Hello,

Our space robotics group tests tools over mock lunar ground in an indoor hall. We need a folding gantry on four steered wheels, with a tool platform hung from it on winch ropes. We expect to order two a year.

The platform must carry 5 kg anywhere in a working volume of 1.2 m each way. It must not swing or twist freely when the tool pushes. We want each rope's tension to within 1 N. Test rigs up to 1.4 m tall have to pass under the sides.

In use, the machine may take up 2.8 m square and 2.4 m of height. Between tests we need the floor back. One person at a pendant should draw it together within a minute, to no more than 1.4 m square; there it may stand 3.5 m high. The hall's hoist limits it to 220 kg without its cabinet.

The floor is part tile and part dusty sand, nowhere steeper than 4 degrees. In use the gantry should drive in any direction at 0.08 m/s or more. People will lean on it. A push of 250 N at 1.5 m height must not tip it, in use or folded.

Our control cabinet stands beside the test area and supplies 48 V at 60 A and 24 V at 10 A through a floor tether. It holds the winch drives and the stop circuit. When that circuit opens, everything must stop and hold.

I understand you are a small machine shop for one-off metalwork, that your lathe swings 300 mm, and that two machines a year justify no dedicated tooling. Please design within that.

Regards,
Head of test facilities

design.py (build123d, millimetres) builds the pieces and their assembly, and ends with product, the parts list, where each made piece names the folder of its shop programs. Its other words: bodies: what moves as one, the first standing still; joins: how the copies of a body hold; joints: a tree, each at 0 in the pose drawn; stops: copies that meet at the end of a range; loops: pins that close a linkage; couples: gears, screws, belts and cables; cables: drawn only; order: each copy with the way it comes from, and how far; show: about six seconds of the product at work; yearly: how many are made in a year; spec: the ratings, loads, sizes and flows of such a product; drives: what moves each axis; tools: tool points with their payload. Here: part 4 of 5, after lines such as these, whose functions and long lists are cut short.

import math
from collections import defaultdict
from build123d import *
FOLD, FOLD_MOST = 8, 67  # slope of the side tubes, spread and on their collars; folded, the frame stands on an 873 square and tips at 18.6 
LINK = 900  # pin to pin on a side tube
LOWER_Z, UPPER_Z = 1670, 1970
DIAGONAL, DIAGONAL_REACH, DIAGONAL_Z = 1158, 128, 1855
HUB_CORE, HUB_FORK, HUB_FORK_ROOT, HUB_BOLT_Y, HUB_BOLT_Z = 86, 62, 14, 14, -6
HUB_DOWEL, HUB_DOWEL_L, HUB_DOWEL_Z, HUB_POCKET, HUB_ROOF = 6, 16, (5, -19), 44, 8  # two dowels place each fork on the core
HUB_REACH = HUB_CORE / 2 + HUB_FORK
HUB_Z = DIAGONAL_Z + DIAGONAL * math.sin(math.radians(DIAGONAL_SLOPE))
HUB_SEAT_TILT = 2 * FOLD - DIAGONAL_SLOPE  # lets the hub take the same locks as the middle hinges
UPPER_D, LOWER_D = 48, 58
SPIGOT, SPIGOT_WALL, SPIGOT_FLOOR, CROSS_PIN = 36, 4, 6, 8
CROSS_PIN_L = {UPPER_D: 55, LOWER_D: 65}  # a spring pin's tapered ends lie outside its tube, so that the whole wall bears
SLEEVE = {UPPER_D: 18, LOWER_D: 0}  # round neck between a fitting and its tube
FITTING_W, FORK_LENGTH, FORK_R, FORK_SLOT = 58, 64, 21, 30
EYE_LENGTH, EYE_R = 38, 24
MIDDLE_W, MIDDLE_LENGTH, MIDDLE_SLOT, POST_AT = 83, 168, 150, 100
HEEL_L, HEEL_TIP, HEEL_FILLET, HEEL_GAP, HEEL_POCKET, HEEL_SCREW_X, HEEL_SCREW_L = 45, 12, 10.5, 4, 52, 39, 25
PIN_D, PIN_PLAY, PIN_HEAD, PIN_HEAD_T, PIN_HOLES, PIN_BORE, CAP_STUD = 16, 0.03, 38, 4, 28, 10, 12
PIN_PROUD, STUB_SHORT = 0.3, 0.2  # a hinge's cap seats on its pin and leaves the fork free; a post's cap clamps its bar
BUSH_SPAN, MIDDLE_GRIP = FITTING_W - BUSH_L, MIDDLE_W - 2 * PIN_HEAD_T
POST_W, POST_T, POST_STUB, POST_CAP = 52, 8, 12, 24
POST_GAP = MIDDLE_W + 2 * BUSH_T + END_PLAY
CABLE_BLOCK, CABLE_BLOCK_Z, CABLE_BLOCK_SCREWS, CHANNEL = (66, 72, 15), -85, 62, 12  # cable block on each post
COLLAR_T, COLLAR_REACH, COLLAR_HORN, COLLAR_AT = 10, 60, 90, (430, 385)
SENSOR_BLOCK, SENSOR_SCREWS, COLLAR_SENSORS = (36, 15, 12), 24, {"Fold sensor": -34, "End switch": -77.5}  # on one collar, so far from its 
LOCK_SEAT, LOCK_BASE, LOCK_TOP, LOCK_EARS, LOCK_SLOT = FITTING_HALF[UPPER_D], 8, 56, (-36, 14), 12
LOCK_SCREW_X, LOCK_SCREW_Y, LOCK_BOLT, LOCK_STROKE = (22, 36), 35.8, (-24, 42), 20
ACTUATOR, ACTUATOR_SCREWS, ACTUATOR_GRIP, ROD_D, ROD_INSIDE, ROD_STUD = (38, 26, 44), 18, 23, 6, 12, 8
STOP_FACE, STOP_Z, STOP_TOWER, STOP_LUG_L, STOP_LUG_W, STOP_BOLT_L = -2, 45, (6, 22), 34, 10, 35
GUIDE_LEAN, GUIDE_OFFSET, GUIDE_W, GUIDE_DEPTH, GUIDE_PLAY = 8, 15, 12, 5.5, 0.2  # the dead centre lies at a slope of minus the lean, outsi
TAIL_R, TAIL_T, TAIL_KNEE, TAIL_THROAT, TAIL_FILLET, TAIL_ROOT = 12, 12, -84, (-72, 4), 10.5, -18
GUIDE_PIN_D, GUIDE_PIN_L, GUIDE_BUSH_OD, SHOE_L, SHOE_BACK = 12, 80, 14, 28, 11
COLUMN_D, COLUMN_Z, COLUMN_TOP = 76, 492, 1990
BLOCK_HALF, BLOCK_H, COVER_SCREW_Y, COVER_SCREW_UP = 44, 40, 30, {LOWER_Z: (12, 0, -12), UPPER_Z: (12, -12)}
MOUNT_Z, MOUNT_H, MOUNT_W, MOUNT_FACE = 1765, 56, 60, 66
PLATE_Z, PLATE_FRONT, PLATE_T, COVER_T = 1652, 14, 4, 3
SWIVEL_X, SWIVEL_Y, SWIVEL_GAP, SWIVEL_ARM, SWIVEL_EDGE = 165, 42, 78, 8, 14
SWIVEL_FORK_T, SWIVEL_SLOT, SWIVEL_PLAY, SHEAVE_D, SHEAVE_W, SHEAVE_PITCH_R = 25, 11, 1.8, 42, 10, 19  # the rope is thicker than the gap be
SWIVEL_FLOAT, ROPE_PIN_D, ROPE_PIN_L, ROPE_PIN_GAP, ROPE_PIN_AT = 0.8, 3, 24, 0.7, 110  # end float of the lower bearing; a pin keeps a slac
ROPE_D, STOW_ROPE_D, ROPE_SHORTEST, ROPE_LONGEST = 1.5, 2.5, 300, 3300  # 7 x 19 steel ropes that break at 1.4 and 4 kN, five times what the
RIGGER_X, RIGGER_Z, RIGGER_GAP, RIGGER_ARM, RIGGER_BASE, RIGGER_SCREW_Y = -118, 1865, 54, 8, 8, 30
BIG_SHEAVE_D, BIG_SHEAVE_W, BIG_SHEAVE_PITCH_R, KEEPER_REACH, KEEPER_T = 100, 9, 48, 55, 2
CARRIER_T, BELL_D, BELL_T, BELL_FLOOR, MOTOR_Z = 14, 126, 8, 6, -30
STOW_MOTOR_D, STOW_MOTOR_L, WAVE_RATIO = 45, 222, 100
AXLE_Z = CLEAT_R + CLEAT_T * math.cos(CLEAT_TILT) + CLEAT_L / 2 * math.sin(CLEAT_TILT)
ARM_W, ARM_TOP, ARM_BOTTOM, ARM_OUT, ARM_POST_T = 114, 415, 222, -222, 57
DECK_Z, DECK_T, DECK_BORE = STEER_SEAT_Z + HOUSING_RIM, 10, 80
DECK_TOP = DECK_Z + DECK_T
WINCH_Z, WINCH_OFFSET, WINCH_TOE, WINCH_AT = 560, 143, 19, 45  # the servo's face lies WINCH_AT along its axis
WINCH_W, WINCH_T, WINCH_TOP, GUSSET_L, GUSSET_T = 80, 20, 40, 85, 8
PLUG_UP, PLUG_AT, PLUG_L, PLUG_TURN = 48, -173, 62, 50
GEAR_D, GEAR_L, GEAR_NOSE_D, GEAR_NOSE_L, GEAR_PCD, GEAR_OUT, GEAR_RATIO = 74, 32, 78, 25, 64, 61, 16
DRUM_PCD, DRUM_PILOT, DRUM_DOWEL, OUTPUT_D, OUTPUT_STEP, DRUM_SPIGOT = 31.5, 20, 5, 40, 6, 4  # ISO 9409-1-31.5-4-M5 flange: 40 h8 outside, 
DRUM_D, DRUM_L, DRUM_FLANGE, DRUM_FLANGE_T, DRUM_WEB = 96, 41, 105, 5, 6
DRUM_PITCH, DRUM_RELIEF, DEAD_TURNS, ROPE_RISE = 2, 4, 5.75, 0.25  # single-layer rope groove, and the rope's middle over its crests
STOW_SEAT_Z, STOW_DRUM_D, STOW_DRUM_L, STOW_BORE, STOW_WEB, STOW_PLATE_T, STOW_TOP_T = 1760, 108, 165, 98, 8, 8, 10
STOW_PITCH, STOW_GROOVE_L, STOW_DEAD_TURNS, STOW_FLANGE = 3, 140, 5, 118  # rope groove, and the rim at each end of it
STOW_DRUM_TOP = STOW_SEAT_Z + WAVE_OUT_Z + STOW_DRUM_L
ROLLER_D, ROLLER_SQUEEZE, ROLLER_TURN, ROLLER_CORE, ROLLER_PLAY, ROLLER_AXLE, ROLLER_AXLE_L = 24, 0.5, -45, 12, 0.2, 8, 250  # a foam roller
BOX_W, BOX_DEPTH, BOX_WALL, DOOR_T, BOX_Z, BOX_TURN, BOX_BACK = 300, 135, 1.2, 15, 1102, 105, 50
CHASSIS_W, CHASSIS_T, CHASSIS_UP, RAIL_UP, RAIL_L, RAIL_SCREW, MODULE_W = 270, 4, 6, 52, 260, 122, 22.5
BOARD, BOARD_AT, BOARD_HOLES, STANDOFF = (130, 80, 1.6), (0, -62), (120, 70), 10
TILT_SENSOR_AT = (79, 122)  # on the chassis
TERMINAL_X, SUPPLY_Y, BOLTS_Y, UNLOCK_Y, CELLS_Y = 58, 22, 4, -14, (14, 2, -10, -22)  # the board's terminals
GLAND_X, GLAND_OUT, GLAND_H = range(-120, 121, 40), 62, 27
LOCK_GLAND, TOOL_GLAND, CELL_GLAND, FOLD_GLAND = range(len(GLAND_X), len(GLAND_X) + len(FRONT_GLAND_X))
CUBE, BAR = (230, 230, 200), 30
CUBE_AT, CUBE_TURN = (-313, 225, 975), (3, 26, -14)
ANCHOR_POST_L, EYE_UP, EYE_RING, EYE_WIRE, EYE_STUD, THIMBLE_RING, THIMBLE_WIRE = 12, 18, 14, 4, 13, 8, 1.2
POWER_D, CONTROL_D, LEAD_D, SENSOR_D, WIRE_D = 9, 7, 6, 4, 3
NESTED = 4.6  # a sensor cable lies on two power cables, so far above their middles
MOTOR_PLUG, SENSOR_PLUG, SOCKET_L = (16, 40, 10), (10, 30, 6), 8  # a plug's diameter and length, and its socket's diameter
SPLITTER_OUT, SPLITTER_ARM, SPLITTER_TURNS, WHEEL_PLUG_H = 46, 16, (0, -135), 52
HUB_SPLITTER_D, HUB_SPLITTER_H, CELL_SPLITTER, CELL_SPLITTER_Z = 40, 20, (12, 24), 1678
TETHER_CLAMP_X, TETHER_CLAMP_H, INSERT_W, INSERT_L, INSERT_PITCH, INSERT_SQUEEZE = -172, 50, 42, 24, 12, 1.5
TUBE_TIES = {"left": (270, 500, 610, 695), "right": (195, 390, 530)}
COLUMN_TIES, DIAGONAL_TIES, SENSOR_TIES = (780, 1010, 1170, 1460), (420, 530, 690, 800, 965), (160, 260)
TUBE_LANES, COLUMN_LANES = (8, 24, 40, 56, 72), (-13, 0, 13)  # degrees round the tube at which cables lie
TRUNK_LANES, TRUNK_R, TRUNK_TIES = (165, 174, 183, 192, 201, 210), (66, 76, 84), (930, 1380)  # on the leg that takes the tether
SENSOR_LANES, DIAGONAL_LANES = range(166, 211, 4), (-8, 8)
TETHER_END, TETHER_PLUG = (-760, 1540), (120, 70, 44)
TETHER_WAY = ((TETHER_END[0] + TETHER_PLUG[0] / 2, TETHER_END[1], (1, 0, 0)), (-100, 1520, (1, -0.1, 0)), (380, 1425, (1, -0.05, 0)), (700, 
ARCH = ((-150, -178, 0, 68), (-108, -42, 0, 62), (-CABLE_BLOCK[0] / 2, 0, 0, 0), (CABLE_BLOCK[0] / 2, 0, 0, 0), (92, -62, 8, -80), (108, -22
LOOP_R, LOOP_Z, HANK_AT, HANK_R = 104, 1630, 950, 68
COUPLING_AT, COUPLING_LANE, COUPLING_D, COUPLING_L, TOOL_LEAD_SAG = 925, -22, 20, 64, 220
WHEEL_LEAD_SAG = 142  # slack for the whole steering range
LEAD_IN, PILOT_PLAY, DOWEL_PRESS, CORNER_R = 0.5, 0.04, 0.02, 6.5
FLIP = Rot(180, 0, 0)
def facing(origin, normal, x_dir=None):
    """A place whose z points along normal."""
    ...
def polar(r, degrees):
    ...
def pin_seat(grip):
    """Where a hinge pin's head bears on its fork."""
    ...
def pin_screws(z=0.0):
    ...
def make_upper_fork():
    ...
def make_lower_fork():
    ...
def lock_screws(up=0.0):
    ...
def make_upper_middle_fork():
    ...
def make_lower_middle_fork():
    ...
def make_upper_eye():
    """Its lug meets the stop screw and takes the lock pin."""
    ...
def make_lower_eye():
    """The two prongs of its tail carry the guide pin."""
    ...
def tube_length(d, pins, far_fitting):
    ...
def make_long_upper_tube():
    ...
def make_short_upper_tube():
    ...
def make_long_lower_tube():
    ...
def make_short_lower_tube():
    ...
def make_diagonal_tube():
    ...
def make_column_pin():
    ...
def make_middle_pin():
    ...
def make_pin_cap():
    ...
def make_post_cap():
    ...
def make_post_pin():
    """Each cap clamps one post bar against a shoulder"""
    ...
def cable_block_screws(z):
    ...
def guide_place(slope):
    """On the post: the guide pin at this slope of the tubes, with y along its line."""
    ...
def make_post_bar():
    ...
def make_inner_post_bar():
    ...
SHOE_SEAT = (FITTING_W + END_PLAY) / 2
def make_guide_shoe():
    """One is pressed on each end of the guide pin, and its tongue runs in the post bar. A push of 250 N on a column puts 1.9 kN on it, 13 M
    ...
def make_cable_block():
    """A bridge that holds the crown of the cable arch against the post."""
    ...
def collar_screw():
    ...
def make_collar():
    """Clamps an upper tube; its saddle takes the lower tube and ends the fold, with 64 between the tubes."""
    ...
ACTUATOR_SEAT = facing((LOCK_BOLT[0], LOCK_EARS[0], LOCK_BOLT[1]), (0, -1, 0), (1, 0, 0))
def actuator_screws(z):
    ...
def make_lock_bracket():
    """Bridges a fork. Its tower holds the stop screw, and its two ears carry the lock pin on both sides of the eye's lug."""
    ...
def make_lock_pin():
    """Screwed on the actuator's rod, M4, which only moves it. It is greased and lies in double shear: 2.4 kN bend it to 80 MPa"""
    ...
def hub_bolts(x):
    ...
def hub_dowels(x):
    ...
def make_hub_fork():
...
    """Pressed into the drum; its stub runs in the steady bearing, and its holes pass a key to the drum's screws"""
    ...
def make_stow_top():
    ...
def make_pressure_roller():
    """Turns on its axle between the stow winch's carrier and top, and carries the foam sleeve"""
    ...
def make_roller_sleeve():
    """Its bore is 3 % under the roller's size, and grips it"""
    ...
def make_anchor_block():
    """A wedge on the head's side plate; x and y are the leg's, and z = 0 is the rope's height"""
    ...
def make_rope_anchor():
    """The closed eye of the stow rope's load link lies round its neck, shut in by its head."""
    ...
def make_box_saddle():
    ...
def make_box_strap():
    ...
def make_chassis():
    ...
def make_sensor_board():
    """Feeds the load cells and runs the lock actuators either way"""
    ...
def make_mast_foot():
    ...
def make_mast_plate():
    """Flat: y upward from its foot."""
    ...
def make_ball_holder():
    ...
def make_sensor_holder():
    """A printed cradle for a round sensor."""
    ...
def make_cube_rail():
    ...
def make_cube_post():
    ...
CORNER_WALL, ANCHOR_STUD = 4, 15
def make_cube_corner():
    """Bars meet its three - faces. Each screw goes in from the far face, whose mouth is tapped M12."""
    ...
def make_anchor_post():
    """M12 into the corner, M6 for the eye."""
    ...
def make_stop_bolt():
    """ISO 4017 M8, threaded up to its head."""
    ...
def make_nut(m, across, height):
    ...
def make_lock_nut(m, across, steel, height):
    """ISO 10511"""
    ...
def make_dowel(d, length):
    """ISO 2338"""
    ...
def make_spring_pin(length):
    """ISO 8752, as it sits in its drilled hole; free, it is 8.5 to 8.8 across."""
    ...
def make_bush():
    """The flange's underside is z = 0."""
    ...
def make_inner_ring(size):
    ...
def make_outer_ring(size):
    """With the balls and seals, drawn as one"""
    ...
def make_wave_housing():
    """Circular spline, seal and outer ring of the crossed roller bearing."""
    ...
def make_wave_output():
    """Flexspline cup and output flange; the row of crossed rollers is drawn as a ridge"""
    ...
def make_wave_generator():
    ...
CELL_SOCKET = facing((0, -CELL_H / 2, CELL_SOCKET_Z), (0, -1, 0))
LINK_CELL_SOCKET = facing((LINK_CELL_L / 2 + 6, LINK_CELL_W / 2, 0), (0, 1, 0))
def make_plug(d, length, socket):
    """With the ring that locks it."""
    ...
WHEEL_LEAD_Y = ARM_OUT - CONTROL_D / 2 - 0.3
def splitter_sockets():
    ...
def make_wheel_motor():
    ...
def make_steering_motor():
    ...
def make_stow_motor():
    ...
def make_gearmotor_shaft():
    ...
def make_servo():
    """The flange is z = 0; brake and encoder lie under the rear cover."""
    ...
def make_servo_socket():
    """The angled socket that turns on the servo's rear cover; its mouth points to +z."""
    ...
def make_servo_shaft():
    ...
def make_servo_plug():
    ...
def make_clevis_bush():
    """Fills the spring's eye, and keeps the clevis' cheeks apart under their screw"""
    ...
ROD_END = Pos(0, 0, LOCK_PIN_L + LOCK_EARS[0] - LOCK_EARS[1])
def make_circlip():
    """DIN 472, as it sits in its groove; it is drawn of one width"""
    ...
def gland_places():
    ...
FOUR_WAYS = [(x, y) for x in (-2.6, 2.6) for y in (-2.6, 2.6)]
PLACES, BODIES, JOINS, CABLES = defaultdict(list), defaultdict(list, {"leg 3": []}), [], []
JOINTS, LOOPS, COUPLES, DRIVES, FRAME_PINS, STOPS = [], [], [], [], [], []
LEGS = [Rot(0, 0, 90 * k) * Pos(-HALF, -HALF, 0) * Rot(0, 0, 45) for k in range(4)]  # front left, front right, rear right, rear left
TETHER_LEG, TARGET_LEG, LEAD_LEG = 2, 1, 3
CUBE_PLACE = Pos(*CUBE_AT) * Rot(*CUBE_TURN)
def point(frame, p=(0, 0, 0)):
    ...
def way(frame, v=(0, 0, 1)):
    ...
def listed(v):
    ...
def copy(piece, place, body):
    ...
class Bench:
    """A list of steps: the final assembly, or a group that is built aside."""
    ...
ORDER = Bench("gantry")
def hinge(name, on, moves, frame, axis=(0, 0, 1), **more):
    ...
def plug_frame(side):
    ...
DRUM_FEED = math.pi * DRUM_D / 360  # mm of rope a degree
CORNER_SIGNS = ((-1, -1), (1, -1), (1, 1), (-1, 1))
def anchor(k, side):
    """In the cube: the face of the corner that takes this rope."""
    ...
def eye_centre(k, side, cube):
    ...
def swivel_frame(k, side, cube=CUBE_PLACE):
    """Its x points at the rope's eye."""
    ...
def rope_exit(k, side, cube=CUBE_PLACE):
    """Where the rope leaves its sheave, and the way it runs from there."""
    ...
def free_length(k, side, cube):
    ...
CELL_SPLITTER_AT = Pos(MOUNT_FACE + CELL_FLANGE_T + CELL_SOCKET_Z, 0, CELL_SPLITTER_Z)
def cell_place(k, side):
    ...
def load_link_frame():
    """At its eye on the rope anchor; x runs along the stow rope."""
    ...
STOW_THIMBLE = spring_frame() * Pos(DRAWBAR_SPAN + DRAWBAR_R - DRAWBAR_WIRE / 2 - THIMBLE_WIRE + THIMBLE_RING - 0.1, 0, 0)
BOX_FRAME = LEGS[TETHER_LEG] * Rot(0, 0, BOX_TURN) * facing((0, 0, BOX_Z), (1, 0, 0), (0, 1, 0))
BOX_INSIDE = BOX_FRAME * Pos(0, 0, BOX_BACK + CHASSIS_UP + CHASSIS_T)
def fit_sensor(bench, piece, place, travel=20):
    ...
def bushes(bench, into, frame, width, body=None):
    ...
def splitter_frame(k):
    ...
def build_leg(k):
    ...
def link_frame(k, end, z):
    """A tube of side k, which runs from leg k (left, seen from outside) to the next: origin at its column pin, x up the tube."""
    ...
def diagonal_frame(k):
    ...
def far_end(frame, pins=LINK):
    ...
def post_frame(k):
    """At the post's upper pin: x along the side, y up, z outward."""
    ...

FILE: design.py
def build_link(body, frame, d, pins, fork, tube, far, collar_at=None):
    link, far_length = Bench(body, body), MIDDLE_LENGTH if "fork" in far else EYE_LENGTH
    start, length = FORK_LENGTH + SLEEVE[d], tube_length(d, pins, far_length)
    link.tube = link.put(tube, frame * facing((start, 0, 0), (1, 0, 0), (0, 1, 0)))
    if collar_at:
        place = collar_frame(frame, collar_at)
        link.collar = link.put("Collar", place, (0, 0, -1), collar_at)
        link.screws("Screw M5x20", place, [collar_screw()])
        JOINS.append([link.collar, link.tube, "clamp"])
    for piece, place, x in ((fork, frame, start + SPIGOT / 2), (far, far_end(frame, pins), start + length - SPIGOT / 2)):
        link.far = link.put(piece, place, (-1, 0, 0), SPIGOT + 5)
        pin = link.put(f"Cross pin {CROSS_PIN_L[d]}", frame * Pos(x, 0, CROSS_PIN_L[d] / 2) * Rot(0, 0, 90), travel=CROSS_PIN_L[d])  # its slot lies in the line of the load
        JOINS.extend([[pin, link.far, "press"], [pin, link.tube, "press"]])
    bushes(link, link.far, far_end(frame, pins) * Pos(POST_AT * ("fork" in far), 0, 0), MIDDLE_W if "fork" in far else FITTING_W)
    return link


def pin_hinge(name, fork_body, other_body, frame, piece="Column pin", grip=FITTING_W):
    head, at_column = frame * pin_seat(grip), name.startswith("side") and piece == "Column pin"
    then = Vector(0, 0, math.copysign(90, frame.position.Z - DIAGONAL_Z)) if at_column else None
    ORDER.put(piece, head, travel=grip + 5, body=fork_body, then=then)
    ORDER.screws("Sunk screw M3x10", head, pin_screws(PIN_HEAD_T), fork_body, then)
    ORDER.put("Pin cap", head * Pos(0, 0, -grip - PIN_PROUD) * FLIP, travel=CAP_STUD + 8, body=fork_body, then=then)
    FRAME_PINS.append((name, other_body, fork_body, frame))


def fit_lock(name, fork, body):
    lock, screw, drive, face = Bench(name, body), Bench(name + " stop", body), Bench(name + " actuator", body), fork * ACTUATOR_SEAT
    lock.put("Lock bracket", fork)
    stop = screw.put("Stop bolt", fork * facing((STOP_FACE + STOP_BOLT_L, 0, STOP_Z), (1, 0, 0)))  # set so that the lock pin shoots freely
    screw.put("Nut M8", fork * facing((STOP_TOWER[1], 0, STOP_Z), (1, 0, 0)), (0, 0, -1), 40)
    lock.fit(screw, fork, (1, 0, 0), 50)
    ORDER.fit(lock, fork, travel=40)
    ORDER.screws("Screw M5x16", fork, lock_screws(LOCK_BASE), body)
    by = drive.step([copy("Lock actuator", face, body), copy("Actuator rod", face, name)], face)
    drive.put("Lock pin", face * ROD_END, (0, 0, -1), ROD_STUD + 4, name)
    ORDER.fit(drive, face)
    ORDER.screws("Screw M3x30", face, actuator_screws(ACTUATOR_GRIP), body)
    ORDER.push("Sensor plug", lock_socket(fork), by[0], body=body)
    JOINTS.append({"name": name, "type": "slide", "on": body, "moves": name, "at": listed(face.position), "axis": listed(way(face)), "range": [0, LOCK_STROKE]})
    # The pins are free on a slope of 10 degrees. With a braked wheel 30 high or low, 690 N lie across one, and it draws with 170 N.
    DRIVES.append({"joint": name, "by": by, "rated": 200, "peak": 300, "speed": 4})
    return stop


def lock_socket(fork):
    return fork * ACTUATOR_SEAT * Pos(0, 0, ACTUATOR[2])


def fit_guide(k, eye_body):
    """The pin through the lower eye's tail, and its two shoes."""
    body, place = f"side {k + 1} guide", post_frame(k) * guide_place(FOLD)
    pin = ORDER.put("Guide pin", place * Pos(0, 0, -GUIDE_PIN_L / 2), travel=GUIDE_PIN_L + 5, body=body)
    for turn in (Rot(), FLIP):
        ORDER.push("Guide shoe", place * turn * Pos(0, 0, SHOE_SEAT), pin, body=body)
    JOINTS.append({"name": body, "type": "slide", "on": f"side {k + 1} post", "moves": body, "at": listed(point(place, (GUIDE_OFFSET, 0, 0))), "axis": listed(way(place, (0, 1, 0)))})
    LOOPS.append({"between": [eye_body, body], "at": listed(place.position), "axis": listed(way(place))})


def collar_frame(frame, x):
    return frame * facing((x, 0, 0), (1, 0, 0), (0, 1, 0))


def collar_sensor(piece):
    """On the collar nearest the tether's leg on the rear side, facing that leg."""
    return collar_frame(link_frame(TETHER_LEG, "left", UPPER_Z), COLLAR_AT[0]) * Pos(0, COLLAR_SENSORS[piece]) * Rot(0, 180, 0)


def sensor_lane(x):
    """Round the upper tube that carries that collar: x down, z toward the collar."""
    return link_frame(TETHER_LEG, "left", UPPER_Z) * facing((x, 0, 0), (1, 0, 0), (0, 0, -1))


def build_side(k, new_leg):
    """Hangs the side's four tubes and its post on the legs that stand; new_leg comes onto their free ends."""
    n, legs, links = k + 1, {"left": f"leg {k + 1}", "right": f"leg {(k + 1) % 4 + 1}"}, {}
    for level, z, d in (("lower", LOWER_Z, LOWER_D), ("upper", UPPER_Z, UPPER_D)):
        for end, size, far in (("left", "Long", "eye"), ("right", "Short", "middle fork")):
            frame = link_frame(k, end, z)
            link = links[level, end] = build_link(f"side {n} {level} {end}", frame, d, LINK, f"{level.title()} fork", f"{size} {level} tube", f"{level.title()} {far}", COLLAR_AT[end == "right"] * (level == "upper"))
            for x in TUBE_TIES[end] * (level == "lower"):
                link.tie("Tube tie", lane_frame(k, end, x), link.tube)
            if (level, end) == ("lower", "left"):
                for turn in (Rot(), FLIP):
                    link.push("Guide bush", post_frame(k) * guide_place(FOLD) * turn * Pos(0, 0, FITTING_W / 2 - TAIL_T), link.far)
            if (k, level, end) == (TETHER_LEG, "upper", "left"):
                for piece in COLLAR_SENSORS:
                    fit_sensor(link, piece, collar_sensor(piece))
                for x in SENSOR_TIES:
                    link.tie("Wire tie", sensor_lane(x), link.tube)
            if level == "lower":
                ORDER.fit(link, frame, (1, 0, 0), 32, then=Vector(0, 0, 400))
            else:
                ORDER.fit(link, LEGS[k], travel=80)
            if end == "left" or new_leg is None:
                pin_hinge(f"{link.body} hinge", link.body, legs[end], frame)
        pin_hinge(f"side {n} {level} middle", link.body, links[level, "left"].body, far_end(frame), "Middle pin", MIDDLE_GRIP)
    post, face = f"side {n} post", post_frame(k)
    centres = {"upper": face, "lower": face * Pos(0, LOWER_Z - UPPER_Z, 0)}
    for level, centre in centres.items():
        ORDER.put("Post pin", centre, travel=POST_GAP + 15, body=post)
        FRAME_PINS.append((f"{post} {level} pin", links[level, "right"].body, post, centre * Rot(90, 0, 0)))
    fit_guide(k, links["lower", "left"].body)
    for bar, turn in (("Post bar", Rot()), ("Inner post bar", Rot(0, 180, 0))):
        ORDER.put(bar, face * turn * Pos(0, 0, POST_GAP / 2), travel=20, body=post)
        for centre in centres.values():
            ORDER.put("Post cap", centre * turn * Pos(0, 0, POST_GAP / 2 + POST_T), travel=CAP_STUD + 4, body=post)
    ORDER.put("Cable block", face * Pos(0, 0, POST_GAP / 2 + POST_T), travel=20, body=post)
    ORDER.screws("Screw M4x20", face, cable_block_screws(POST_GAP / 2 + POST_T + CABLE_BLOCK[2]), post)
    stop_screw = fit_lock(f"lock {n}", far_end(link_frame(k, "right", UPPER_Z)), links["upper", "right"].body)
    if k == TETHER_LEG:  # the other sides have the same stops
        STOPS.append({"joint": "fold", "at": 0, "between": [stop_screw, links["upper", "left"].far]})
        STOPS.append({"joint": "fold", "at": FOLD_MOST - FOLD, "between": [links["upper", "left"].collar, links["lower", "left"].tube]})
    if new_leg is not None:
        ORDER.fit(build_leg(new_leg), LEGS[k], (1, -1, 0), 80)
        for level, z in (("lower", LOWER_Z), ("upper", UPPER_Z)):
            pin_hinge(f"side {n} {level} right hinge", links[level, "right"].body, legs["right"], link_frame(k, "right", z))
    for end in legs:  # each is set down on its heel with the frame spread, locked and plumb
        ORDER.screws(f"Set screw M10x{HEEL_SCREW_L}", link_frame(k, end, LOWER_Z), [Pos(HEEL_SCREW_X, 0, HEEL_SCREW_L)], links["lower", end].body, way(face) * 120)


def lane_frame(k, end, x):
    """Round a lower tube: x down, y outward, z along the side from right to left."""
    return link_frame(k, end, LOWER_Z) * facing((x, 0, 0), (-1 if end == "left" else 1, 0, 0), (0, 0, -1))


def diagonal_lane(x):
    """Round the diagonal of the tether's leg: x down, z toward the hub."""
    return diagonal_frame(TETHER_LEG) * facing((x, 0, 0), (1, 0, 0), (0, 0, -1))


def hub_fork_frame(k):
    return Rot(0, 0, 45 + 90 * k) * Pos(-HUB_REACH, 0, HUB_Z)


HUB_FRAME = Rot(0, 0, 45) * Pos(0, 0, HUB_Z)


def build_cross():
    hub, links = Bench("hub", "hub"), []
    core = hub.put("Hub core", HUB_FRAME)
    hub.put("Hub splitter", HUB_FRAME * Pos(0, 0, CORE_TOP))
    hub.screws("Screw M5x30", HUB_FRAME, [Pos(0, 0, CORE_TOP + HUB_SPLITTER_H)])
    for k in range(4):
        for at in hub_dowels(HUB_FORK + HUB_DOWEL_L / 2):
            hub.push("Hub dowel", hub_fork_frame(k) * at, core)
        hub.put("Hub fork", hub_fork_frame(k), (-1, 0, 0), 20)
        hub.screws("Screw M8x25", hub_fork_frame(k), hub_bolts(HUB_FORK - HUB_FORK_ROOT))
        links.append(build_link(f"diagonal {k + 1}", diagonal_frame(k), UPPER_D, DIAGONAL, "Upper fork", "Diagonal tube", "Upper eye"))
        for x in DIAGONAL_TIES * (k == TETHER_LEG):
            links[k].tie("Wire tie", diagonal_lane(x), links[k].tube)
        ORDER.fit(links[k], LEGS[k], travel=70)
        pin_hinge(f"diagonal {k + 1} hinge", links[k].body, f"leg {k + 1}", diagonal_frame(k))
    ORDER.fit(hub, LEGS[0], (0, 0, -1), 80)
    for k, link in enumerate(links):
        pin_hinge(f"diagonal {k + 1} hub", "hub", link.body, hub_fork_frame(k), "Middle pin", MIDDLE_GRIP)
        fit_lock(f"lock {k + 5}", hub_fork_frame(k) * Rot(0, HUB_SEAT_TILT, 0), "hub")


def thimble_frame(k, side):
    """x runs up the rope; the ring stands square to its eye."""
    up = -rope_exit(k, side)[1]
    across = way(CUBE_PLACE * anchor(k, side)).cross(up).normalized()
    return facing(eye_centre(k, side, CUBE_PLACE) + up * (EYE_RING - EYE_WIRE - THIMBLE_WIRE + THIMBLE_RING - 0.1), up.cross(across), up)


def build_cube():
    cube, reach = Bench("cube", "cube"), Vector(*CUBE) / 2 - Vector(BAR, BAR, BAR) / 2
    axes = (Vector(1, 0, 0), Vector(0, 1, 0), Vector(0, 0, 1))
    signs, corners = [(sx, sy, sz) for sz in (-1, 1) for sx, sy in CORNER_SIGNS], []
    centre = lambda s: Vector(s[0] * reach.X, s[1] * reach.Y, s[2] * reach.Z)
    for i, s in enumerate(signs):
        bars = [(j, other) for other in signs[:i] for j in range(3) if [a != b for a, b in zip(s, other)] == [n == j for n in range(3)]]
        for j, other in bars:
            cube.put("Cube post" if j == 2 else "Cube rail", CUBE_PLACE * facing((centre(s) + centre(other)) / 2, axes[j] * s[j], axes[j - 1]), travel=CUBE[0])
            cube.screws("Screw M5x16", CUBE_PLACE, [facing(centre(other) + axes[j] * s[j] * (BAR / 2 - CORNER_WALL), axes[j] * other[j])])
        corners.append(cube.put("Cube corner", CUBE_PLACE * facing(centre(s), axes[2] * s[2], axes[0] * s[0] if math.prod(s) > 0 else axes[1] * s[1]), (1, 1, 1), 30))
        cube.screws("Screw M5x16", CUBE_PLACE, [facing(centre(s) - axes[j] * s[j] * (BAR / 2 - CORNER_WALL), axes[j] * s[j]) for j, _ in bars])
    for s, corner in zip(signs[:4], corners):
        JOINS.append([cube.put("Cube foot", CUBE_PLACE * facing(centre(s) - axes[2] * BAR / 2, -axes[2]), travel=10), corner, "glue"])
    for k in range(4):
        for side in (1, -1):
            face, ring = CUBE_PLACE * anchor(k, side), thimble_frame(k, side)
            cube.put("Anchor post", face, travel=ANCHOR_STUD + 4)
            eye = cube.put("Eye bolt", facing(point(face, (0, 0, ANCHOR_POST_L)), way(face), way(face).cross(way(ring, (0, 1, 0)))), travel=EYE_STUD + 4)
            leads = (k, side) == (LEAD_LEG, 1)
            thimble = copy("Thimble", ring, "rope end" if leads else "cube")
            cube.steps.append({"put": [thimble], "in_place": "opened"})  # an open thimble in a swaged eye of the rope, drawn as a ring
            if not leads:
                JOINS.append([thimble, eye, "linked"])
    ORDER.fit(cube, LEGS[0], (0, 0, -1), 300)


def link_the_frame():
    """The frame has one freedom: pins that reach a new body form the tree, the others close loops."""
    reached, loops, left = {f"leg {TETHER_LEG + 1}"}, [], list(FRAME_PINS)
    while left:
        name, a, b, frame = left.pop(next(i for i, pin in enumerate(left) if reached & set(pin[1:3])))
        if {a, b} <= reached:
            for y in (-BUSH_SPAN / 2, BUSH_SPAN / 2) if b == "hub" else (0,):  # both bushes of a hub pin count: they keep the hub level
                loops.append({"between": [a, b], "at": listed(point(frame, (0, y, 0))), "axis": listed(way(frame, (0, -1, 0)))})
        elif a not in reached and a.startswith("leg") and not any(joint["name"] == "fold" for joint in JOINTS):
            hinge("fold", b, a, frame, (0, 1, 0), range=[0, FOLD_MOST - FOLD], after={f"lock {n}": LOCK_STROKE for n in range(1, 9)})
        else:
            hinge(name, *((a, b) if a in reached else (b, a)), frame, (0, -1, 0))
        reached |= {a, b}
    return loops


ORDER.fit(build_leg(TETHER_LEG), LEGS[0])
for side_number in (2, 3, 0):
    build_side(side_number, (side_number + 1) % 4)
build_side(1, None)
build_cross()
build_cube()
ORDER.put("Tether plug", Pos(*TETHER_END, 0), body=f"leg {TETHER_LEG + 1}")  # the cables run on to the cabinet; here they end in one plug
HANK = diagonal_frame(0) * facing((HANK_AT, 0, UPPER_D / 2 + LEAD_D / 2 + 1 - HANK_R), (1, 0, 0), (0, 0, 1))
COUPLING, TOOL_PLUG = diagonal_lane(COUPLING_AT) * Pos(polar((UPPER_D + COUPLING_D) / 2, COUPLING_LANE)), HANK * facing((-HANK_R - 140, 49, 0), (1, 0.3, 0))
ORDER.tie("Coupling tie", diagonal_lane(COUPLING_AT), ORDER.put("Lead coupling", COUPLING, (1, 0, 0), body=f"diagonal {TETHER_LEG + 1}"), f"diagonal {TETHER_LEG + 1}")
JOINS.append(["Coupling tie-1", f"Diagonal tube-{TETHER_LEG + 1}", "tie"])
for leg_number, leg_place in enumerate(LEGS, 1):
    ORDER.put("Cell splitter", leg_place * CELL_SPLITTER_AT, (0, 0, -1), body=f"leg {leg_number}")
ORDER.put("Tool plug", TOOL_PLUG, (0, 0, -1), body="diagonal 1")
LOOPS += link_the_frame()

# The cube has no joint: eight slanting ropes hold it and move it in all six ways, through about 1.2 m along each axis.
LEAD_TAG, LEAD_RING = f"{LEAD_LEG + 1}a", thimble_frame(LEAD_LEG, 1)
LEAD_PIVOT, HOIST = point(LEAD_RING, (THIMBLE_WIRE - THIMBLE_RING, 0, 0)), (-300, 780)
LEAD_ROPE = [free_length(LEAD_LEG, 1, Pos(0, 0, -drop) * CUBE_PLACE) for drop in HOIST]
HOIST_FEED = DRUM_FEED * (HOIST[1] - HOIST[0]) / (LEAD_ROPE[1] - LEAD_ROPE[0])  # the rope slants, so the cube drops more than is paid out; the mean
JOINTS.append({"name": "hoist", "type": "cord", "on": "swivel " + LEAD_TAG, "moves": "rope end", "at": listed((LEAD_PIVOT.X, LEAD_PIVOT.Y, MOUNT_Z)), "range": list(HOIST)})
JOINTS.append({"name": "cube", "type": "ball", "on": "rope end", "moves": "cube", "at": listed(LEAD_PIVOT), "axis": [0, 0, 1], "range": [-35, 35], "slack": True})
COUPLES.append({"follows": "hoist", "drive": "winch " + LEAD_TAG, "ratio": HOIST_FEED, "cable": True})


# ======== Cables and ropes. Sensor cables take the half lanes, on top of the power cables.
ORANGE, GREY, GREEN, BLACK, ROPE = "#ec6a22 plastic", "#8a8c8a plastic", "#8fae4a plastic", "black plastic", "grey steel"
HOME = f"leg {TETHER_LEG + 1}"


def via(body, frame, p, heading):
    return [body, listed(point(frame, p)), listed(way(frame, heading))]


def backward(route):
    return [[body, p, [-c for c in heading]] for body, p, heading in reversed(route)]


def cable(d, finish, route):
    CABLES.append({"d": d, "finish": finish, "through": route})


def on_leg(k, p, heading):
    return via(f"leg {k + 1}", LEGS[k], p, heading)


def round_leg(k, angle, r, z, heading):
    """heading: outward, anticlockwise, upward."""
    return via(f"leg {k + 1}", LEGS[k] * Rot(0, 0, angle), (r, 0, z), heading)


def lift(lane):
    """From what a cable lies on to its middle."""
    return POWER_D / 2 + 0.2 + NESTED * bool(lane % 1)


def on_tube(k, end, x, lane):
    turn = TUBE_LANES[0] + lane * (TUBE_LANES[1] - TUBE_LANES[0])
    return via(f"side {k + 1} lower {end}", lane_frame(k, end, x) * Rot(0, 0, turn), (LOWER_D / 2 + lift(lane), 0, 0), (0, 0, -1))


def arch(k, lane):
    """Through the post's block."""
    block, up = post_frame(k) * Pos(0, CABLE_BLOCK_Z, POST_GAP / 2 + POST_T + lift(lane)), (lane - len(TUBE_LANES) // 2) * (POWER_D + 1)
    return [via(f"side {k + 1} post", block * Pos(x, y, out) * Rot(0, 0, slope), (0, up, 0), (1, 0, 0)) for x, y, out, slope in ARCH]


def over_side(k, lane):
    """From left to right: under one lower tube, in a slack arch, and under the other."""
    return [on_tube(k, "left", x, lane) for x in TUBE_TIES["left"]] + arch(k, lane) + [on_tube(k, "right", x, lane) for x in TUBE_TIES["right"][::-1]]


def round_head(k, n):
    """A slack loop outside a column, from the side that ends there to the side that begins there."""
    return [round_leg(k, angle, LOOP_R + n * (POWER_D + 1), LOOP_Z + lift(0) - lift(n), (0, 1, 0)) for angle in (135, 180, 225)]


def down_column(k, side, lane):
    """side: +1 from the tube that ends at this leg, -1 from the one that begins there. The bow round the column is the slack that the fold takes up."""
    out = lane * (POWER_D + 1)
    bow = [round_leg(k, side * 100, 68 + out, LOOP_Z - 14, (-0.3, side, -0.15)), round_leg(k, side * 166, 76 + out, LOOP_Z - 70, (0, side * 0.5, -1))]
    return bow + [round_leg(k, 180 + side * COLUMN_LANES[lane], (COLUMN_D + POWER_D) / 2 + 0.3, z, (0, 0, -1)) for z in COLUMN_TIES[::-1]]


def into_servo(k, side):
    return [on_leg(k, (-52, side * 34, WINCH_Z + 112), (-0.1, side * 0.35, -1)), via(f"leg {k + 1}", LEGS[k] * plug_frame(side), (0, 0, PLUG_L), (0, 0, -1))]


def into_plug(body, socket, plug):
    return via(body, socket, (0, 0, plug[1]), (0, 0, -1))


def into_leg(k):
    """To the splitter on the steering motor; from there the wheel's lead hangs slack round the steering axis."""
    arm, (inlet, outlet) = f"arm {k + 1}", (into_plug(f"leg {k + 1}", splitter_frame(k) * at, MOTOR_PLUG) for at in splitter_sockets())
    cable(CONTROL_D, GREY, backward([outlet]) + [on_leg(k, (-82, -90, DECK_Z), (-0.2, -0.3, -1)), via(arm, LEGS[k], (-92, -160, ARM_TOP - WHEEL_LEAD_SAG), (0, -1, 0)),
                                                 via(arm, LEGS[k], (-44, WHEEL_LEAD_Y - 12, ARM_TOP - 44), (1, 0, 0)),
                                                 *[via(arm, LEGS[k], (0, WHEEL_LEAD_Y, z), (0, 0, -1)) for z in ((ARM_TOP + ARM_BOTTOM) / 2 - 10, AXLE_Z + WHEEL_PLUG_H)]])
    return [inlet]


def up_trunk(angle, r, side):
    """Up the tether's leg, and in a slack bow over to the tube on that side."""
    turn = 180 - side * 62
    bow = round_leg(TETHER_LEG, turn, r + 32 + abs(angle - turn) / 3, LOOP_Z - 8, (0.3, -side, 0.2))
    return [round_leg(TETHER_LEG, angle, r, z, (0, 0, 1)) for z in (*TRUNK_TIES, TRUNK_TIES[-1] + 130)] + [bow]


def from_tether(n):
    """Nine cables, three by three, from the connector along the floor, up behind the tether's leg and through the clamp on its deck."""
    across, up = (n % 3 - 1) * INSERT_PITCH, (n // 3 - 1) * INSERT_PITCH
    floor = [via(HOME, Pos(x, y + across, (n // 3 + 0.6) * (POWER_D + 1)), (0, 0, 0), heading) for x, y, heading in TETHER_WAY]
    clamp = [on_leg(TETHER_LEG, (TETHER_CLAMP_X + end * (INSERT_L / 2 + 4), across, DECK_TOP + DECK_T + INSERT_W / 2 + up), (1, 0, 0)) for end in (-1, 1)]
    return floor + [on_leg(TETHER_LEG, (-330 - up, -110 + across, 290), (0.4, 0.4, 1)), *clamp, on_leg(TETHER_LEG, (-104 - up, across, WINCH_Z + 30), (0.1, 0, 1))]


def from_gland(n, at=(0, 0)):
    return [via(HOME, BOX_FRAME * Pos(0, 0, BOX_BACK) * gland_places()[n], (*at, z), (0, 0, 1)) for z in (-20, GLAND_H + 1)]


def from_module(module, up=-1, z=GLAND_OUT - CHASSIS_UP - CHASSIS_T, x=0.0):
    """The terminals under a module on the rail, or on top of it."""
    return via(HOME, BOX_INSIDE, ((module - 4.5) * MODULE_W + x, RAIL_UP + up * 50, z), (0, up, 0))


def from_box(n):
    """Inside the box, from a module's terminals to the gland of the same number."""
    return [from_module(n)] + from_gland(n)


def under_box(p, heading):
    return via(HOME, BOX_FRAME, (p[0], -BOX_W / 2 - p[1], p[2]), heading)


def from_front_gland(module, n, lane, side, at=(0, 0)):
    """A thin cable, from its module's terminals to the top of the trunk."""
    x = gland_places()[n].position.X
    loop = under_box((x / 2 + 65, 140 + 5 * lane, 90), ((90 - x) / 100, 0, -1))
    return [from_module(module, z=66 + 1.5 * at[1], x=2 * at[0]), *from_gland(n, at), loop] + up_trunk(SENSOR_LANES[lane], TRUNK_R[2], side)


def from_board(side, y):
    return via(HOME, BOX_INSIDE * Pos(*BOARD_AT, STANDOFF + BOARD[2]), (side * (TERMINAL_X + 4), y + side * 2.5, 4), (side, 0, 0))


def lay_box_wires():
    for module in range(9):  # supply, fieldbus and safe torque off are looped through
        crest = via(HOME, BOX_INSIDE, ((module - 4) * MODULE_W, RAIL_UP + 50 + MODULE_W / 2, 40 + module % 2 * 12), (1, 0, 0))
        cable(WIRE_D, BLACK, [from_module(module, 1, 40 + module % 2 * 12), crest] + backward([from_module(module + 1, 1, 40 + module % 2 * 12)]))
    for y, module, z in ((SUPPLY_Y, 0, 14), (UNLOCK_Y, 0, 26), (BOLTS_Y, 1, 34)):
        cable(WIRE_D, BLACK, [from_board(-1, y)] + backward([from_module(module, z=z)]))
    cable(WIRE_D, BLACK, [from_module(8, 1, 68), into_plug(HOME, BOX_INSIDE * Pos(*TILT_SENSOR_AT, SENSOR_BLOCK[2]), SENSOR_PLUG)])
    for i, y in enumerate(CELLS_Y):  # 5 V for each head's load cells, to the terminals where their cable ends
        cable(WIRE_D, BLACK, [from_board(1, y)] + backward([from_module(8 + i // 2, z=16 + i % 2 * 12)]))


def right(lane):
    return backward(over_side(1, lane))


def rear(lane):
    return over_side(2, lane)


def front(lane):
    return backward(over_side(0, lane) + round_head(1, lane))


def left(lane):
    return round_head(3, lane) + over_side(3, lane)

def lay_harness():
    # Each winch has a cable of its own from the cabinet.
    for n, (angle, side, route) in enumerate((
            (TRUNK_LANES[0], 1, right(0) + down_column(1, -1, 0) + into_servo(1, -1)),
            (TRUNK_LANES[1], 1, right(2) + down_column(1, -1, 2) + into_servo(1, 1)),
            (TRUNK_LANES[2], 1, right(3) + front(0) + down_column(0, -1, 0) + into_servo(0, -1)),
            (TRUNK_LANES[3], 1, right(4) + front(1) + down_column(0, -1, 2) + into_servo(0, 1)),
            (TRUNK_LANES[4], -1, rear(2) + down_column(3, 1, 2) + into_servo(3, -1)),
            (TRUNK_LANES[5], -1, rear(0) + down_column(3, 1, 0) + into_servo(3, 1)))):
        cable(POWER_D, ORANGE, from_tether(5 - n) + up_trunk(angle, TRUNK_R[0], side) + route)
    for n, side in ((6, -1), (8, 1)):
        cable(POWER_D, ORANGE, from_tether(n)[:-1] + [on_leg(TETHER_LEG, (-118, side * 24, WINCH_Z + 30), (0, side * 0.2, 1)), on_leg(TETHER_LEG, (-66, side * 46, WINCH_Z + 84), (1, side * 0.6, -0.3)), into_servo(TETHER_LEG, side)[1]])
    # The box is fed from the cabinet, and sends one cable to each leg.
    cable(POWER_D, BLACK, from_tether(7) + [on_leg(TETHER_LEG, (-70, 95, 760), (0.8, 0.7, 0.8))] + backward(from_box(0)))
    for gland, angle, side, route in (
            (6, TRUNK_LANES[1], 1, right(1) + down_column(1, -1, 1) + into_leg(1)),
            (5, TRUNK_LANES[3], -1, rear(3) + left(0) + down_column(0, 1, 1) + into_leg(0)),
            (4, TRUNK_LANES[4], -1, rear(1) + down_column(3, 1, 1) + into_leg(3))):
        loop = under_box((GLAND_X[gland] / 2 + 65, 166 - 6 * gland, 66), (0.3 * (6 - gland), 0, -1))
        cable(POWER_D, ORANGE, from_box(gland) + [loop] + up_trunk(angle, TRUNK_R[1], side) + route)
    cable(POWER_D, ORANGE, from_box(3) + into_leg(TETHER_LEG))
    stow_end = on_leg(TETHER_LEG, (RIGGER_X, 0, STOW_SEAT_Z + MOTOR_Z - STOW_MOTOR_L - MOTOR_PLUG[1]), (0, 0, 1))
    cable(CONTROL_D, GREEN, from_box(2) + [under_box((70, 95, 150), (1, 0, 0)), under_box((185, -20, 60), (0, 1, -0.3)), under_box((175, -300, 20), (0, 1, 0)), stow_end])


def lay_sensor_wires():
    """Each head's pair of load cells and each side lock has a cable of its own from the box; the hub's four locks share one, as far as their splitter."""
    cell_x, ties = CELL_SPLITTER_AT.position.X, {end: len(xs) for end, xs in TUBE_TIES.items()}
    for k, (lane, side, route) in enumerate(((8, -1, rear(1.5) + left(0.5)), (2, 1, right(0.5)), (1, 1, []), (9, -1, rear(0.5)))):
        start = from_front_gland(8 + k // 2, CELL_GLAND, lane, side, FOUR_WAYS[k])
        if route:
            route = start + route + [on_leg(k, (cell_x + 40, -side * 50, LOOP_Z), (-0.6, side, 0))]
        else:
            route = start[:-1] + [round_leg(k, angle, 62, z, (0, -1, 0.3)) for angle, z in ((120, LOOP_Z - 65), (45, LOOP_Z - 30))]
        inlet, outlet = (via(f"leg {k + 1}", LEGS[k] * CELL_SPLITTER_AT, (0, 0, end * CELL_SPLITTER[1] / 2), (0, 0, 1)) for end in (-1, 1))
        cable(SENSOR_D, BLACK, route + [inlet])
        for rope in (1, -1):
            cable(WIRE_D, BLACK, [outlet, into_plug(f"leg {k + 1}", cell_place(k, rope) * CELL_SOCKET, SENSOR_PLUG)])
    for k, (lane, side, route) in enumerate(((3, 1, right(2.5) + front(0.5)), (4, 1, right(3.5)), (6, -1, rear(3.5)), (7, -1, rear(2.5) + left(1.5)))):
        # It leaves the arch behind the post's block, in a bow that the fold takes up.
        body, socket = f"side {k + 1} upper right", lock_socket(far_end(link_frame(k, "right", UPPER_Z)))
        beyond = ties["left" if side > 0 else "right"] + sum(side * x < -CABLE_BLOCK[0] / 2 for x, *_ in ARCH)
        bow = via(f"side {k + 1} post", post_frame(k), (-150 if side > 0 else 55, -45, 120), (-0.2, 1, 0.3))
        cable(SENSOR_D, GREY, from_front_gland(1, LOCK_GLAND, lane, side, FOUR_WAYS[k]) + route[:-beyond] + [bow, into_plug(body, socket, SENSOR_PLUG)])

    def to_diagonal(n):
        """Up the side of the head, under the hinge, and in a slack bow to the first tie."""
        out, r = n * (CONTROL_D + 1), (UPPER_D + CONTROL_D) / 2 + 0.3
        head = [((-8 - out, -56, LOWER_Z), (0, 0, 1)), ((-8 - out, -56, MOUNT_Z), (0, 0, 1)), ((PLATE_FRONT + 8, -56, MOUNT_Z + 46 + out), (1, 0, 0.4)), ((64, -32 + out, MOUNT_Z + 56), (1, 0.6, 0)), ((SWIVEL_X, out - 8, MOUNT_Z + 58), (1, 0, 0)), ((330, out - 4, MOUNT_Z + 22), (1, 0, 0))]
        return [on_leg(TETHER_LEG, *at) for at in head] + [via(diagonal, diagonal_lane(x) * Rot(0, 0, DIAGONAL_LANES[n]), (r, 0, 0), (0, 0, 1)) for x in DIAGONAL_TIES]

    diagonal, low = f"diagonal {TETHER_LEG + 1}", CORE_TOP + 5
    from_splitter = lambda k, z: [via("hub", HUB_FRAME * Rot(0, 0, 225 + 90 * k), (r, 0, z), (1, 0, 0)) for r in (HUB_SPLITTER_D / 2, HUB_CORE)]
    cable(CONTROL_D, BLACK, from_box(1) + [under_box((20, 150, 70), (1, 0, 0)), under_box((78, 118, 20), (0.2, 0.6, -1))] + up_trunk(TRUNK_LANES[5], TRUNK_R[1], -1)[:-1] + to_diagonal(1)
          + backward(from_splitter(TETHER_LEG - 1, low + 9)))
    for k in range(4):
        fork = hub_fork_frame(k)
        socket = lock_socket(fork * Rot(0, HUB_SEAT_TILT, 0))
        cable(SENSOR_D, BLACK, from_splitter(k, low) + [via("hub", fork, (2, -132, 42), (-1, 0, 0)), into_plug("hub", socket, SENSOR_PLUG)])
    # The lead for a tool on the cube sags under the hub, and hangs coiled over the front left diagonal.
    coupling = [via(diagonal, COUPLING, (0, 0, end * COUPLING_L / 2), (0, 0, 1)) for end in (-1, 1)]
    cable(LEAD_D, BLACK, from_front_gland(7, TOOL_GLAND, 5, -1)[:-1] + to_diagonal(0)[:-1] + coupling[:1])
    turns = helix("diagonal 1", HANK, HANK_R, 90, -90 - 2.5 * 360, 3 * (LEAD_D + 1), 0)[:-1]
    sag = [via(diagonal, COUPLING, (70, 0, 85), (1, 0, 0.3)), via("hub", HUB_FRAME, (0, 0, -TOOL_LEAD_SAG), (-1, 0, 0)), via("diagonal 1", HANK, (-HANK_R - 20, 45, 70), (0.6, 0.4, -1))]
    cable(LEAD_D, GREY, coupling[1:] + sag + turns + [into_plug("diagonal 1", TOOL_PLUG, MOTOR_PLUG)])


def lay_fold_wires():
    """Up the sides of the tether's head: to the load link, and in a slack bow to the two sensors on the collar"""
    beside = BLOCK_HALF + PLATE_T + SENSOR_D + 2
    start = from_front_gland(9, FOLD_GLAND, 0, 1, FOUR_WAYS[2])[:-1]
    cable(SENSOR_D, BLACK, start + [on_leg(TETHER_LEG, (-24, beside, z), (0, 0, 1)) for z in (LOOP_Z - 20, LOWER_Z + 30)] + [into_plug(HOME, load_link_frame() * LINK_CELL_SOCKET, SENSOR_PLUG)])
    tube = f"side {TETHER_LEG + 1} upper left"
    for n, piece in enumerate(COLLAR_SENSORS):
        out = n * (SENSOR_D + 2)
        head = [((-26 - out, -beside, z), (0, 0, 1)) for z in (LOWER_Z, DIAGONAL_Z)] + [((8, -80, DIAGONAL_Z + 45 + out), (1, -1, 0)), ((80, -160, DIAGONAL_Z + out), (1, -1, 0))]
        ties = [via(tube, sensor_lane(x) * Rot(0, 0, DIAGONAL_LANES[n]), ((UPPER_D + CONTROL_D) / 2, 0, 0), (0, 0, 1)) for x in SENSOR_TIES]
        plug = into_plug(tube, collar_sensor(piece) * Pos(0, 0, SENSOR_BLOCK[2]), SENSOR_PLUG)
        cable(SENSOR_D, BLACK, from_front_gland(9, FOLD_GLAND, 10 + n, -1, FOUR_WAYS[n])[:-1] + [on_leg(TETHER_LEG, *at) for at in head] + ties + [plug])


def helix(body, frame, r, start, end, z0, z1):
    count = round(abs(end - start) / 30)
    return [via(body, frame * Rot(0, 0, start + (end - start) * i / count), (r, 0, z0 + (z1 - z0) * i / count), (0, math.radians(end - start) * r, z1 - z0)) for i in range(count + 1)]


def lay_ropes():
    for k in range(4):
        for side in (1, -1):
            tag, frame, r = f"{k + 1}{'ab'[side < 0]}", swivel_frame(k, side), DRUM_D / 2 + ROPE_RISE
            drum, leaves = LEGS[k] * winch_frame(side) * Pos(0, 0, WINCH_T + GEAR_OUT), 90 + side * 90
            turns, fixed_z = round((ROPE_LONGEST - free_length(k, side, CUBE_PLACE)) / (360 * DRUM_FEED)) + DEAD_TURNS, DRUM_L - DRUM_FLANGE_T - DRUM_RELIEF / 2
            exit_z = fixed_z - turns * DRUM_PITCH
            wound = backward(helix(f"winch {tag} drum", drum, r, leaves, leaves + side * 360 * turns, exit_z, fixed_z)[1:])
            at, heading = rope_exit(k, side)
            body = "rope end" if tag == LEAD_TAG else "cube"
            cable(ROPE_D, ROPE, [*wound, via(f"leg {k + 1}", drum, (-side * r, 0, exit_z), (0, 1, 0)), *[via("swivel " + tag, frame, (0, 0, z), (0, 0, 1)) for z in (-SWIVEL_GAP, 0)],
                                 via("swivel " + tag, frame, (SHEAVE_PITCH_R, 0, SHEAVE_PITCH_R), (1, 0, 0)), ["swivel " + tag, listed(at), listed(heading)],
                                 via(body, thimble_frame(k, side), (THIMBLE_RING, 0, 0), (-1, 0, 0))])
    # The stow rope runs round all four heads; hauling it in folds the frame, and the frame's weight spreads it again. Each way the wheels follow, and keep 50 N or more in it.
    axis, r = Pos(RIGGER_X, 0, 0), (STOW_DRUM_D + STOW_ROPE_D) / 2
    fixed_z = STOW_DRUM_TOP - STOW_GROOVE_L - 2.5
    wound = 135 + 360 * STOW_DEAD_TURNS  # it leaves below its sheave and climbs as the legs close in: the fleet angle stays near one degree
    route = helix("stow drum", LEGS[TETHER_LEG] * axis, r, 90, 90 + wound, fixed_z, fixed_z + STOW_PITCH * wound / 360)
    for k in (3, 0, 1):
        route += helix(f"leg {k + 1}", LEGS[k] * axis, BIG_SHEAVE_PITCH_R, 135, 225, RIGGER_Z, RIGGER_Z)
    cable(STOW_ROPE_D, ROPE, route + [via(HOME, STOW_THIMBLE, (THIMBLE_RING, 0, 0), (-1, 0, 0))])


lay_harness()
lay_box_wires()
lay_sensor_wires()
lay_fold_wires()
lay_ropes()


def posed(swing=0, drop=0, fold=0):
    tilt, lean, axis = -CUBE_TURN[1], CUBE_TURN[0], swivel_frame(LEAD_LEG, 1).position
    cube = Pos(axis) * Rot(0, 0, swing) * Pos(LEAD_PIVOT - axis - Vector(0, 0, drop)) * Rot(0, tilt, 0) * Rot(-lean, 0, 0) * Pos(-LEAD_PIVOT) * CUBE_PLACE
    closes = 2 * LINK * (math.cos(math.radians(FOLD)) - math.cos(math.radians(FOLD + fold)))
    rolled = [Vector(1 - sx, 1 - sy) * closes / 2 for sx, sy in CORNER_SIGNS]
    move = {"cube.tilt": tilt, "cube.lean": lean, "fold": fold}
    for k in range(4):
        seen = Pos(rolled[LEAD_LEG] - rolled[k]) * cube
        move[f"wheel {k + 1}"] = round(math.degrees(rolled[k].length / AXLE_Z))
        for side in (1, -1):
            tag = f"{k + 1}{'ab'[side < 0]}"
            move["winch " + tag] = round((free_length(k, side, seen) - free_length(k, side, CUBE_PLACE)) / DRUM_FEED)
            move["swivel " + tag] = round((swivel_frame(k, side).inverse() * swivel_frame(k, side, seen)).orientation.Z, 1)
    return move | {"winch " + LEAD_TAG: round(drop / HOIST_FEED), "swivel " + LEAD_TAG: swing}


SHOW = [
    {"move": posed(drop=620), "seconds": 1.3},
    {"move": posed(swing=22, drop=150), "seconds": 1.1},
    {"move": posed() | {"steer 1": 60, "steer 2": 45, "steer 3": -60, "steer 4": -45}, "seconds": 1},
    {"move": {"steer 1": 0, "steer 3": 0} | {f"lock {n}": LOCK_STROKE for n in range(1, 9)}, "seconds": 0.6},
    {"move": posed(fold=38), "seconds": 1.6},
    {"move": posed(), "seconds": 1.4},
]


def copies(piece, shape):
    return [place * shape for place in PLACES[piece]]


if __name__ == "__main__":
    assembly = Compound(children=[
        *copies("Upper fork", make_upper_fork()),  # Upper fork
        *copies("Lower fork", make_lower_fork()),  # Lower fork
        *copies("Upper middle fork", make_upper_middle_fork()),  # Upper middle fork
        *copies("Lower middle fork", make_lower_middle_fork()),  # Lower middle fork
        *copies("Upper eye", make_upper_eye()),  # Upper eye
        *copies("Lower eye", make_lower_eye()),  # Lower eye
        *copies("Long upper tube", make_long_upper_tube()),  # Long upper tube
        *copies("Short upper tube", make_short_upper_tube()),  # Short upper tube
        *copies("Long lower tube", make_long_lower_tube()),  # Long lower tube
        *copies("Short lower tube", make_short_lower_tube()),  # Short lower tube
        *copies("Diagonal tube", make_diagonal_tube()),  # Diagonal tube
        *copies("Column pin", make_column_pin()),  # Column pin
        *copies("Middle pin", make_middle_pin()),  # Middle pin
        *copies("Pin cap", make_pin_cap()),  # Pin cap
        *copies("Post cap", make_post_cap()),  # Post cap
        *copies("Post pin", make_post_pin()),  # Post pin
        *copies("Post bar", make_post_bar()),  # Post bar
        *copies("Inner post bar", make_inner_post_bar()),  # Inner post bar
        *copies("Guide shoe", make_guide_shoe()),  # Guide shoe
        *copies("Cable block", make_cable_block()),  # Cable block
        *copies("Collar", make_collar()),  # Collar
        *copies("Lock bracket", make_lock_bracket()),  # Lock bracket
        *copies("Lock pin", make_lock_pin()),  # Lock pin
        *copies("Hub fork", make_hub_fork()),  # Hub fork
        *copies("Hub core", make_hub_core()),  # Hub core
        *copies("Column", make_column()),  # Column
        *copies("Hinge block", make_hinge_block()),  # Hinge block
        *copies("Heel block", make_heel_block()),  # Heel block
        *copies("Diagonal block", make_diagonal_block()),  # Diagonal block
        *copies("Cell mount", make_cell_mount()),  # Cell mount
        *copies("Cell housing", make_cell_housing()),  # Cell housing
        *copies("Head side", make_head_side()),  # Head side
        *copies("Head cover", make_head_cover()),  # Head cover
        *copies("Swivel bracket", make_swivel_bracket()),  # Swivel bracket
        *copies("Swivel fork", make_swivel_fork()),  # Swivel fork
        *copies("Swivel pin", make_swivel_pin()),  # Swivel pin
        *copies("Exit sheave", make_exit_sheave()),  # Exit sheave
        *copies("Corner sheave", make_corner_sheave()),  # Corner sheave
        *copies("Exit spacer", make_exit_spacer()),  # Exit spacer
        *copies("Swivel spacer", make_swivel_spacer()),  # Swivel spacer
        *copies("Corner spacer", make_corner_spacer()),  # Corner spacer
        *copies("Outrigger", make_outrigger()),  # Outrigger
        *copies("Keeper strip", make_keeper_strip()),  # Keeper strip
        *copies("Keeper post", make_keeper_post()),  # Keeper post
        *copies("Rim", make_rim()),  # Rim
        *copies("Web", make_web()),  # Web
        *copies("Cleat", make_cleat()),  # Cleat
        *copies("Hub carrier", make_hub_carrier()),  # Hub carrier
        *copies("Motor bell", make_motor_bell()),  # Motor bell
        *copies("Long leaf", make_long_leaf()),  # Long leaf
        *copies("Short leaf", make_short_leaf()),  # Short leaf
        *copies("Clamp plate", make_clamp_plate()),  # Clamp plate
        *copies("Leaf spacer", make_leaf_spacer()),  # Leaf spacer
        *copies("Root block", make_root_block()),  # Root block
        *copies("Arm post", make_arm_post()),  # Arm post
        *copies("Hub block", make_hub_block()),  # Hub block
        *copies("Steering housing", make_steering_housing()),  # Steering housing
        *copies("Deck", make_deck()),  # Deck
        *copies("Column foot", make_column_foot()),  # Column foot
        *copies("Winch bracket", make_winch_bracket()),  # Winch bracket
        *copies("Right hand drum", make_right_hand_drum()),  # Right hand drum
        *copies("Left hand drum", make_left_hand_drum()),  # Left hand drum
        *copies("Drum guard", make_drum_guard()),  # Drum guard
        *copies("Tether plate", make_tether_plate()),  # Tether plate
        *copies("Tether clamp", make_tether_clamp()),  # Tether clamp
        *copies("Stow plate", make_stow_plate()),  # Stow plate
        *copies("Stow carrier", make_stow_carrier()),  # Stow carrier
        *copies("Stow drum", make_stow_drum()),  # Stow drum
        *copies("Stow lid", make_stow_lid()),  # Stow lid
        *copies("Stow top", make_stow_top()),  # Stow top
        *copies("Pressure roller", make_pressure_roller()),  # Pressure roller
        *copies("Clevis bush", make_clevis_bush()),  # Clevis bush
        *copies("Anchor block", make_anchor_block()),  # Anchor block
        *copies("Rope anchor", make_rope_anchor()),  # Rope anchor
        *copies("Box saddle", make_box_saddle()),  # Box saddle
        *copies("Box strap", make_box_strap()),  # Box strap
        *copies("Chassis", make_chassis()),  # Chassis
        *copies("Sensor board", make_sensor_board()),  # Sensor board
        *copies("Mast foot", make_mast_foot()),  # Mast foot
        *copies("Mast plate", make_mast_plate()),  # Mast plate
        *copies("Ball holder", make_ball_holder()),  # Ball holder
        *copies("Sensor holder", make_sensor_holder()),  # Sensor holder
        *copies("Cube rail", make_cube_rail()),  # Cube rail
        *copies("Cube post", make_cube_post()),  # Cube post
        *copies("Cube corner", make_cube_corner()),  # Cube corner
        *copies("Anchor post", make_anchor_post()),  # Anchor post
        *copies("Stop bolt", make_stop_bolt()),  # Stop bolt
        *copies("Gland nut", make_nut(20, 26, 6)),  # Gland nut
        *copies("Nut M8", make_nut(8, 13, 6.8)),  # Nut M8
        *copies("Lock nut M8", make_lock_nut(8, 13, 6.8, 9.2)),  # Lock nut M8
        *copies("Lock nut M5", make_lock_nut(5, 8, 4.7, 6.2)),  # Lock nut M5
        *copies("Lock nut M4", make_lock_nut(4, 7, 3.2, 5)),  # Lock nut M4
        *copies("Dowel", make_dowel(DRUM_DOWEL, 2 * DRUM_DOWEL)),  # Dowel
        *copies("Rope pin", make_dowel(ROPE_PIN_D, ROPE_PIN_L)),  # Rope pin
        *copies("Hub dowel", make_dowel(HUB_DOWEL, HUB_DOWEL_L)),  # Hub dowel
        *copies("Guide pin", make_dowel(GUIDE_PIN_D - PIN_PLAY, GUIDE_PIN_L)),  # Guide pin
        *copies("Roller axle", make_dowel(ROLLER_AXLE, ROLLER_AXLE_L)),  # Roller axle
        *copies("Roller sleeve", make_roller_sleeve()),  # Roller sleeve
        *copies("Circlip", make_circlip()),  # Circlip
        *copies("Cross pin 65", make_spring_pin(CROSS_PIN_L[LOWER_D])),  # Cross pin 65
        *copies("Cross pin 55", make_spring_pin(CROSS_PIN_L[UPPER_D])),  # Cross pin 55
        *copies("Bush", make_bush()),  # Bush
        *copies("Guide bush", spacer(GUIDE_PIN_D + PILOT_PLAY, GUIDE_BUSH_OD, TAIL_T)),  # Guide bush
        *copies("Bearing 626 inner ring", make_inner_ring("626")),  # Bearing 626 inner ring
        *copies("Bearing 6900 inner ring", make_inner_ring("6900")),  # Bearing 6900 inner ring
        *copies("Bearing 6001 inner ring", make_inner_ring("6001")),  # Bearing 6001 inner ring
        *copies("Bearing 608 inner ring", make_inner_ring("608")),  # Bearing 608 inner ring
        *copies("Bearing 626 outer ring", make_outer_ring("626")),  # Bearing 626 outer ring
        *copies("Bearing 6900 outer ring", make_outer_ring("6900")),  # Bearing 6900 outer ring
        *copies("Bearing 6001 outer ring", make_outer_ring("6001")),  # Bearing 6001 outer ring
        *copies("Bearing 608 outer ring", make_outer_ring("608")),  # Bearing 608 outer ring
        *copies("Wave housing", make_wave_housing()),  # Wave housing
        *copies("Wave output", make_wave_output()),  # Wave output
        *copies("Wave generator", make_wave_generator()),  # Wave generator
        *copies("Wheel motor", make_wheel_motor()),  # Wheel motor
        *copies("Steering motor", make_steering_motor()),  # Steering motor
        *copies("Stow motor", make_stow_motor()),  # Stow motor
        *copies("Wheel motor shaft", make_gearmotor_shaft()),  # Wheel motor shaft
        *copies("Steering motor shaft", make_gearmotor_shaft()),  # Steering motor shaft
        *copies("Stow motor shaft", make_gearmotor_shaft()),  # Stow motor shaft
        *copies("Servo", make_servo()),  # Servo
        *copies("Servo socket", make_servo_socket()),  # Servo socket
        *copies("Servo shaft", make_servo_shaft()),  # Servo shaft
        *copies("Servo plug", make_servo_plug()),  # Servo plug
        *copies("Motor plug", make_plug(*MOTOR_PLUG)),  # Motor plug
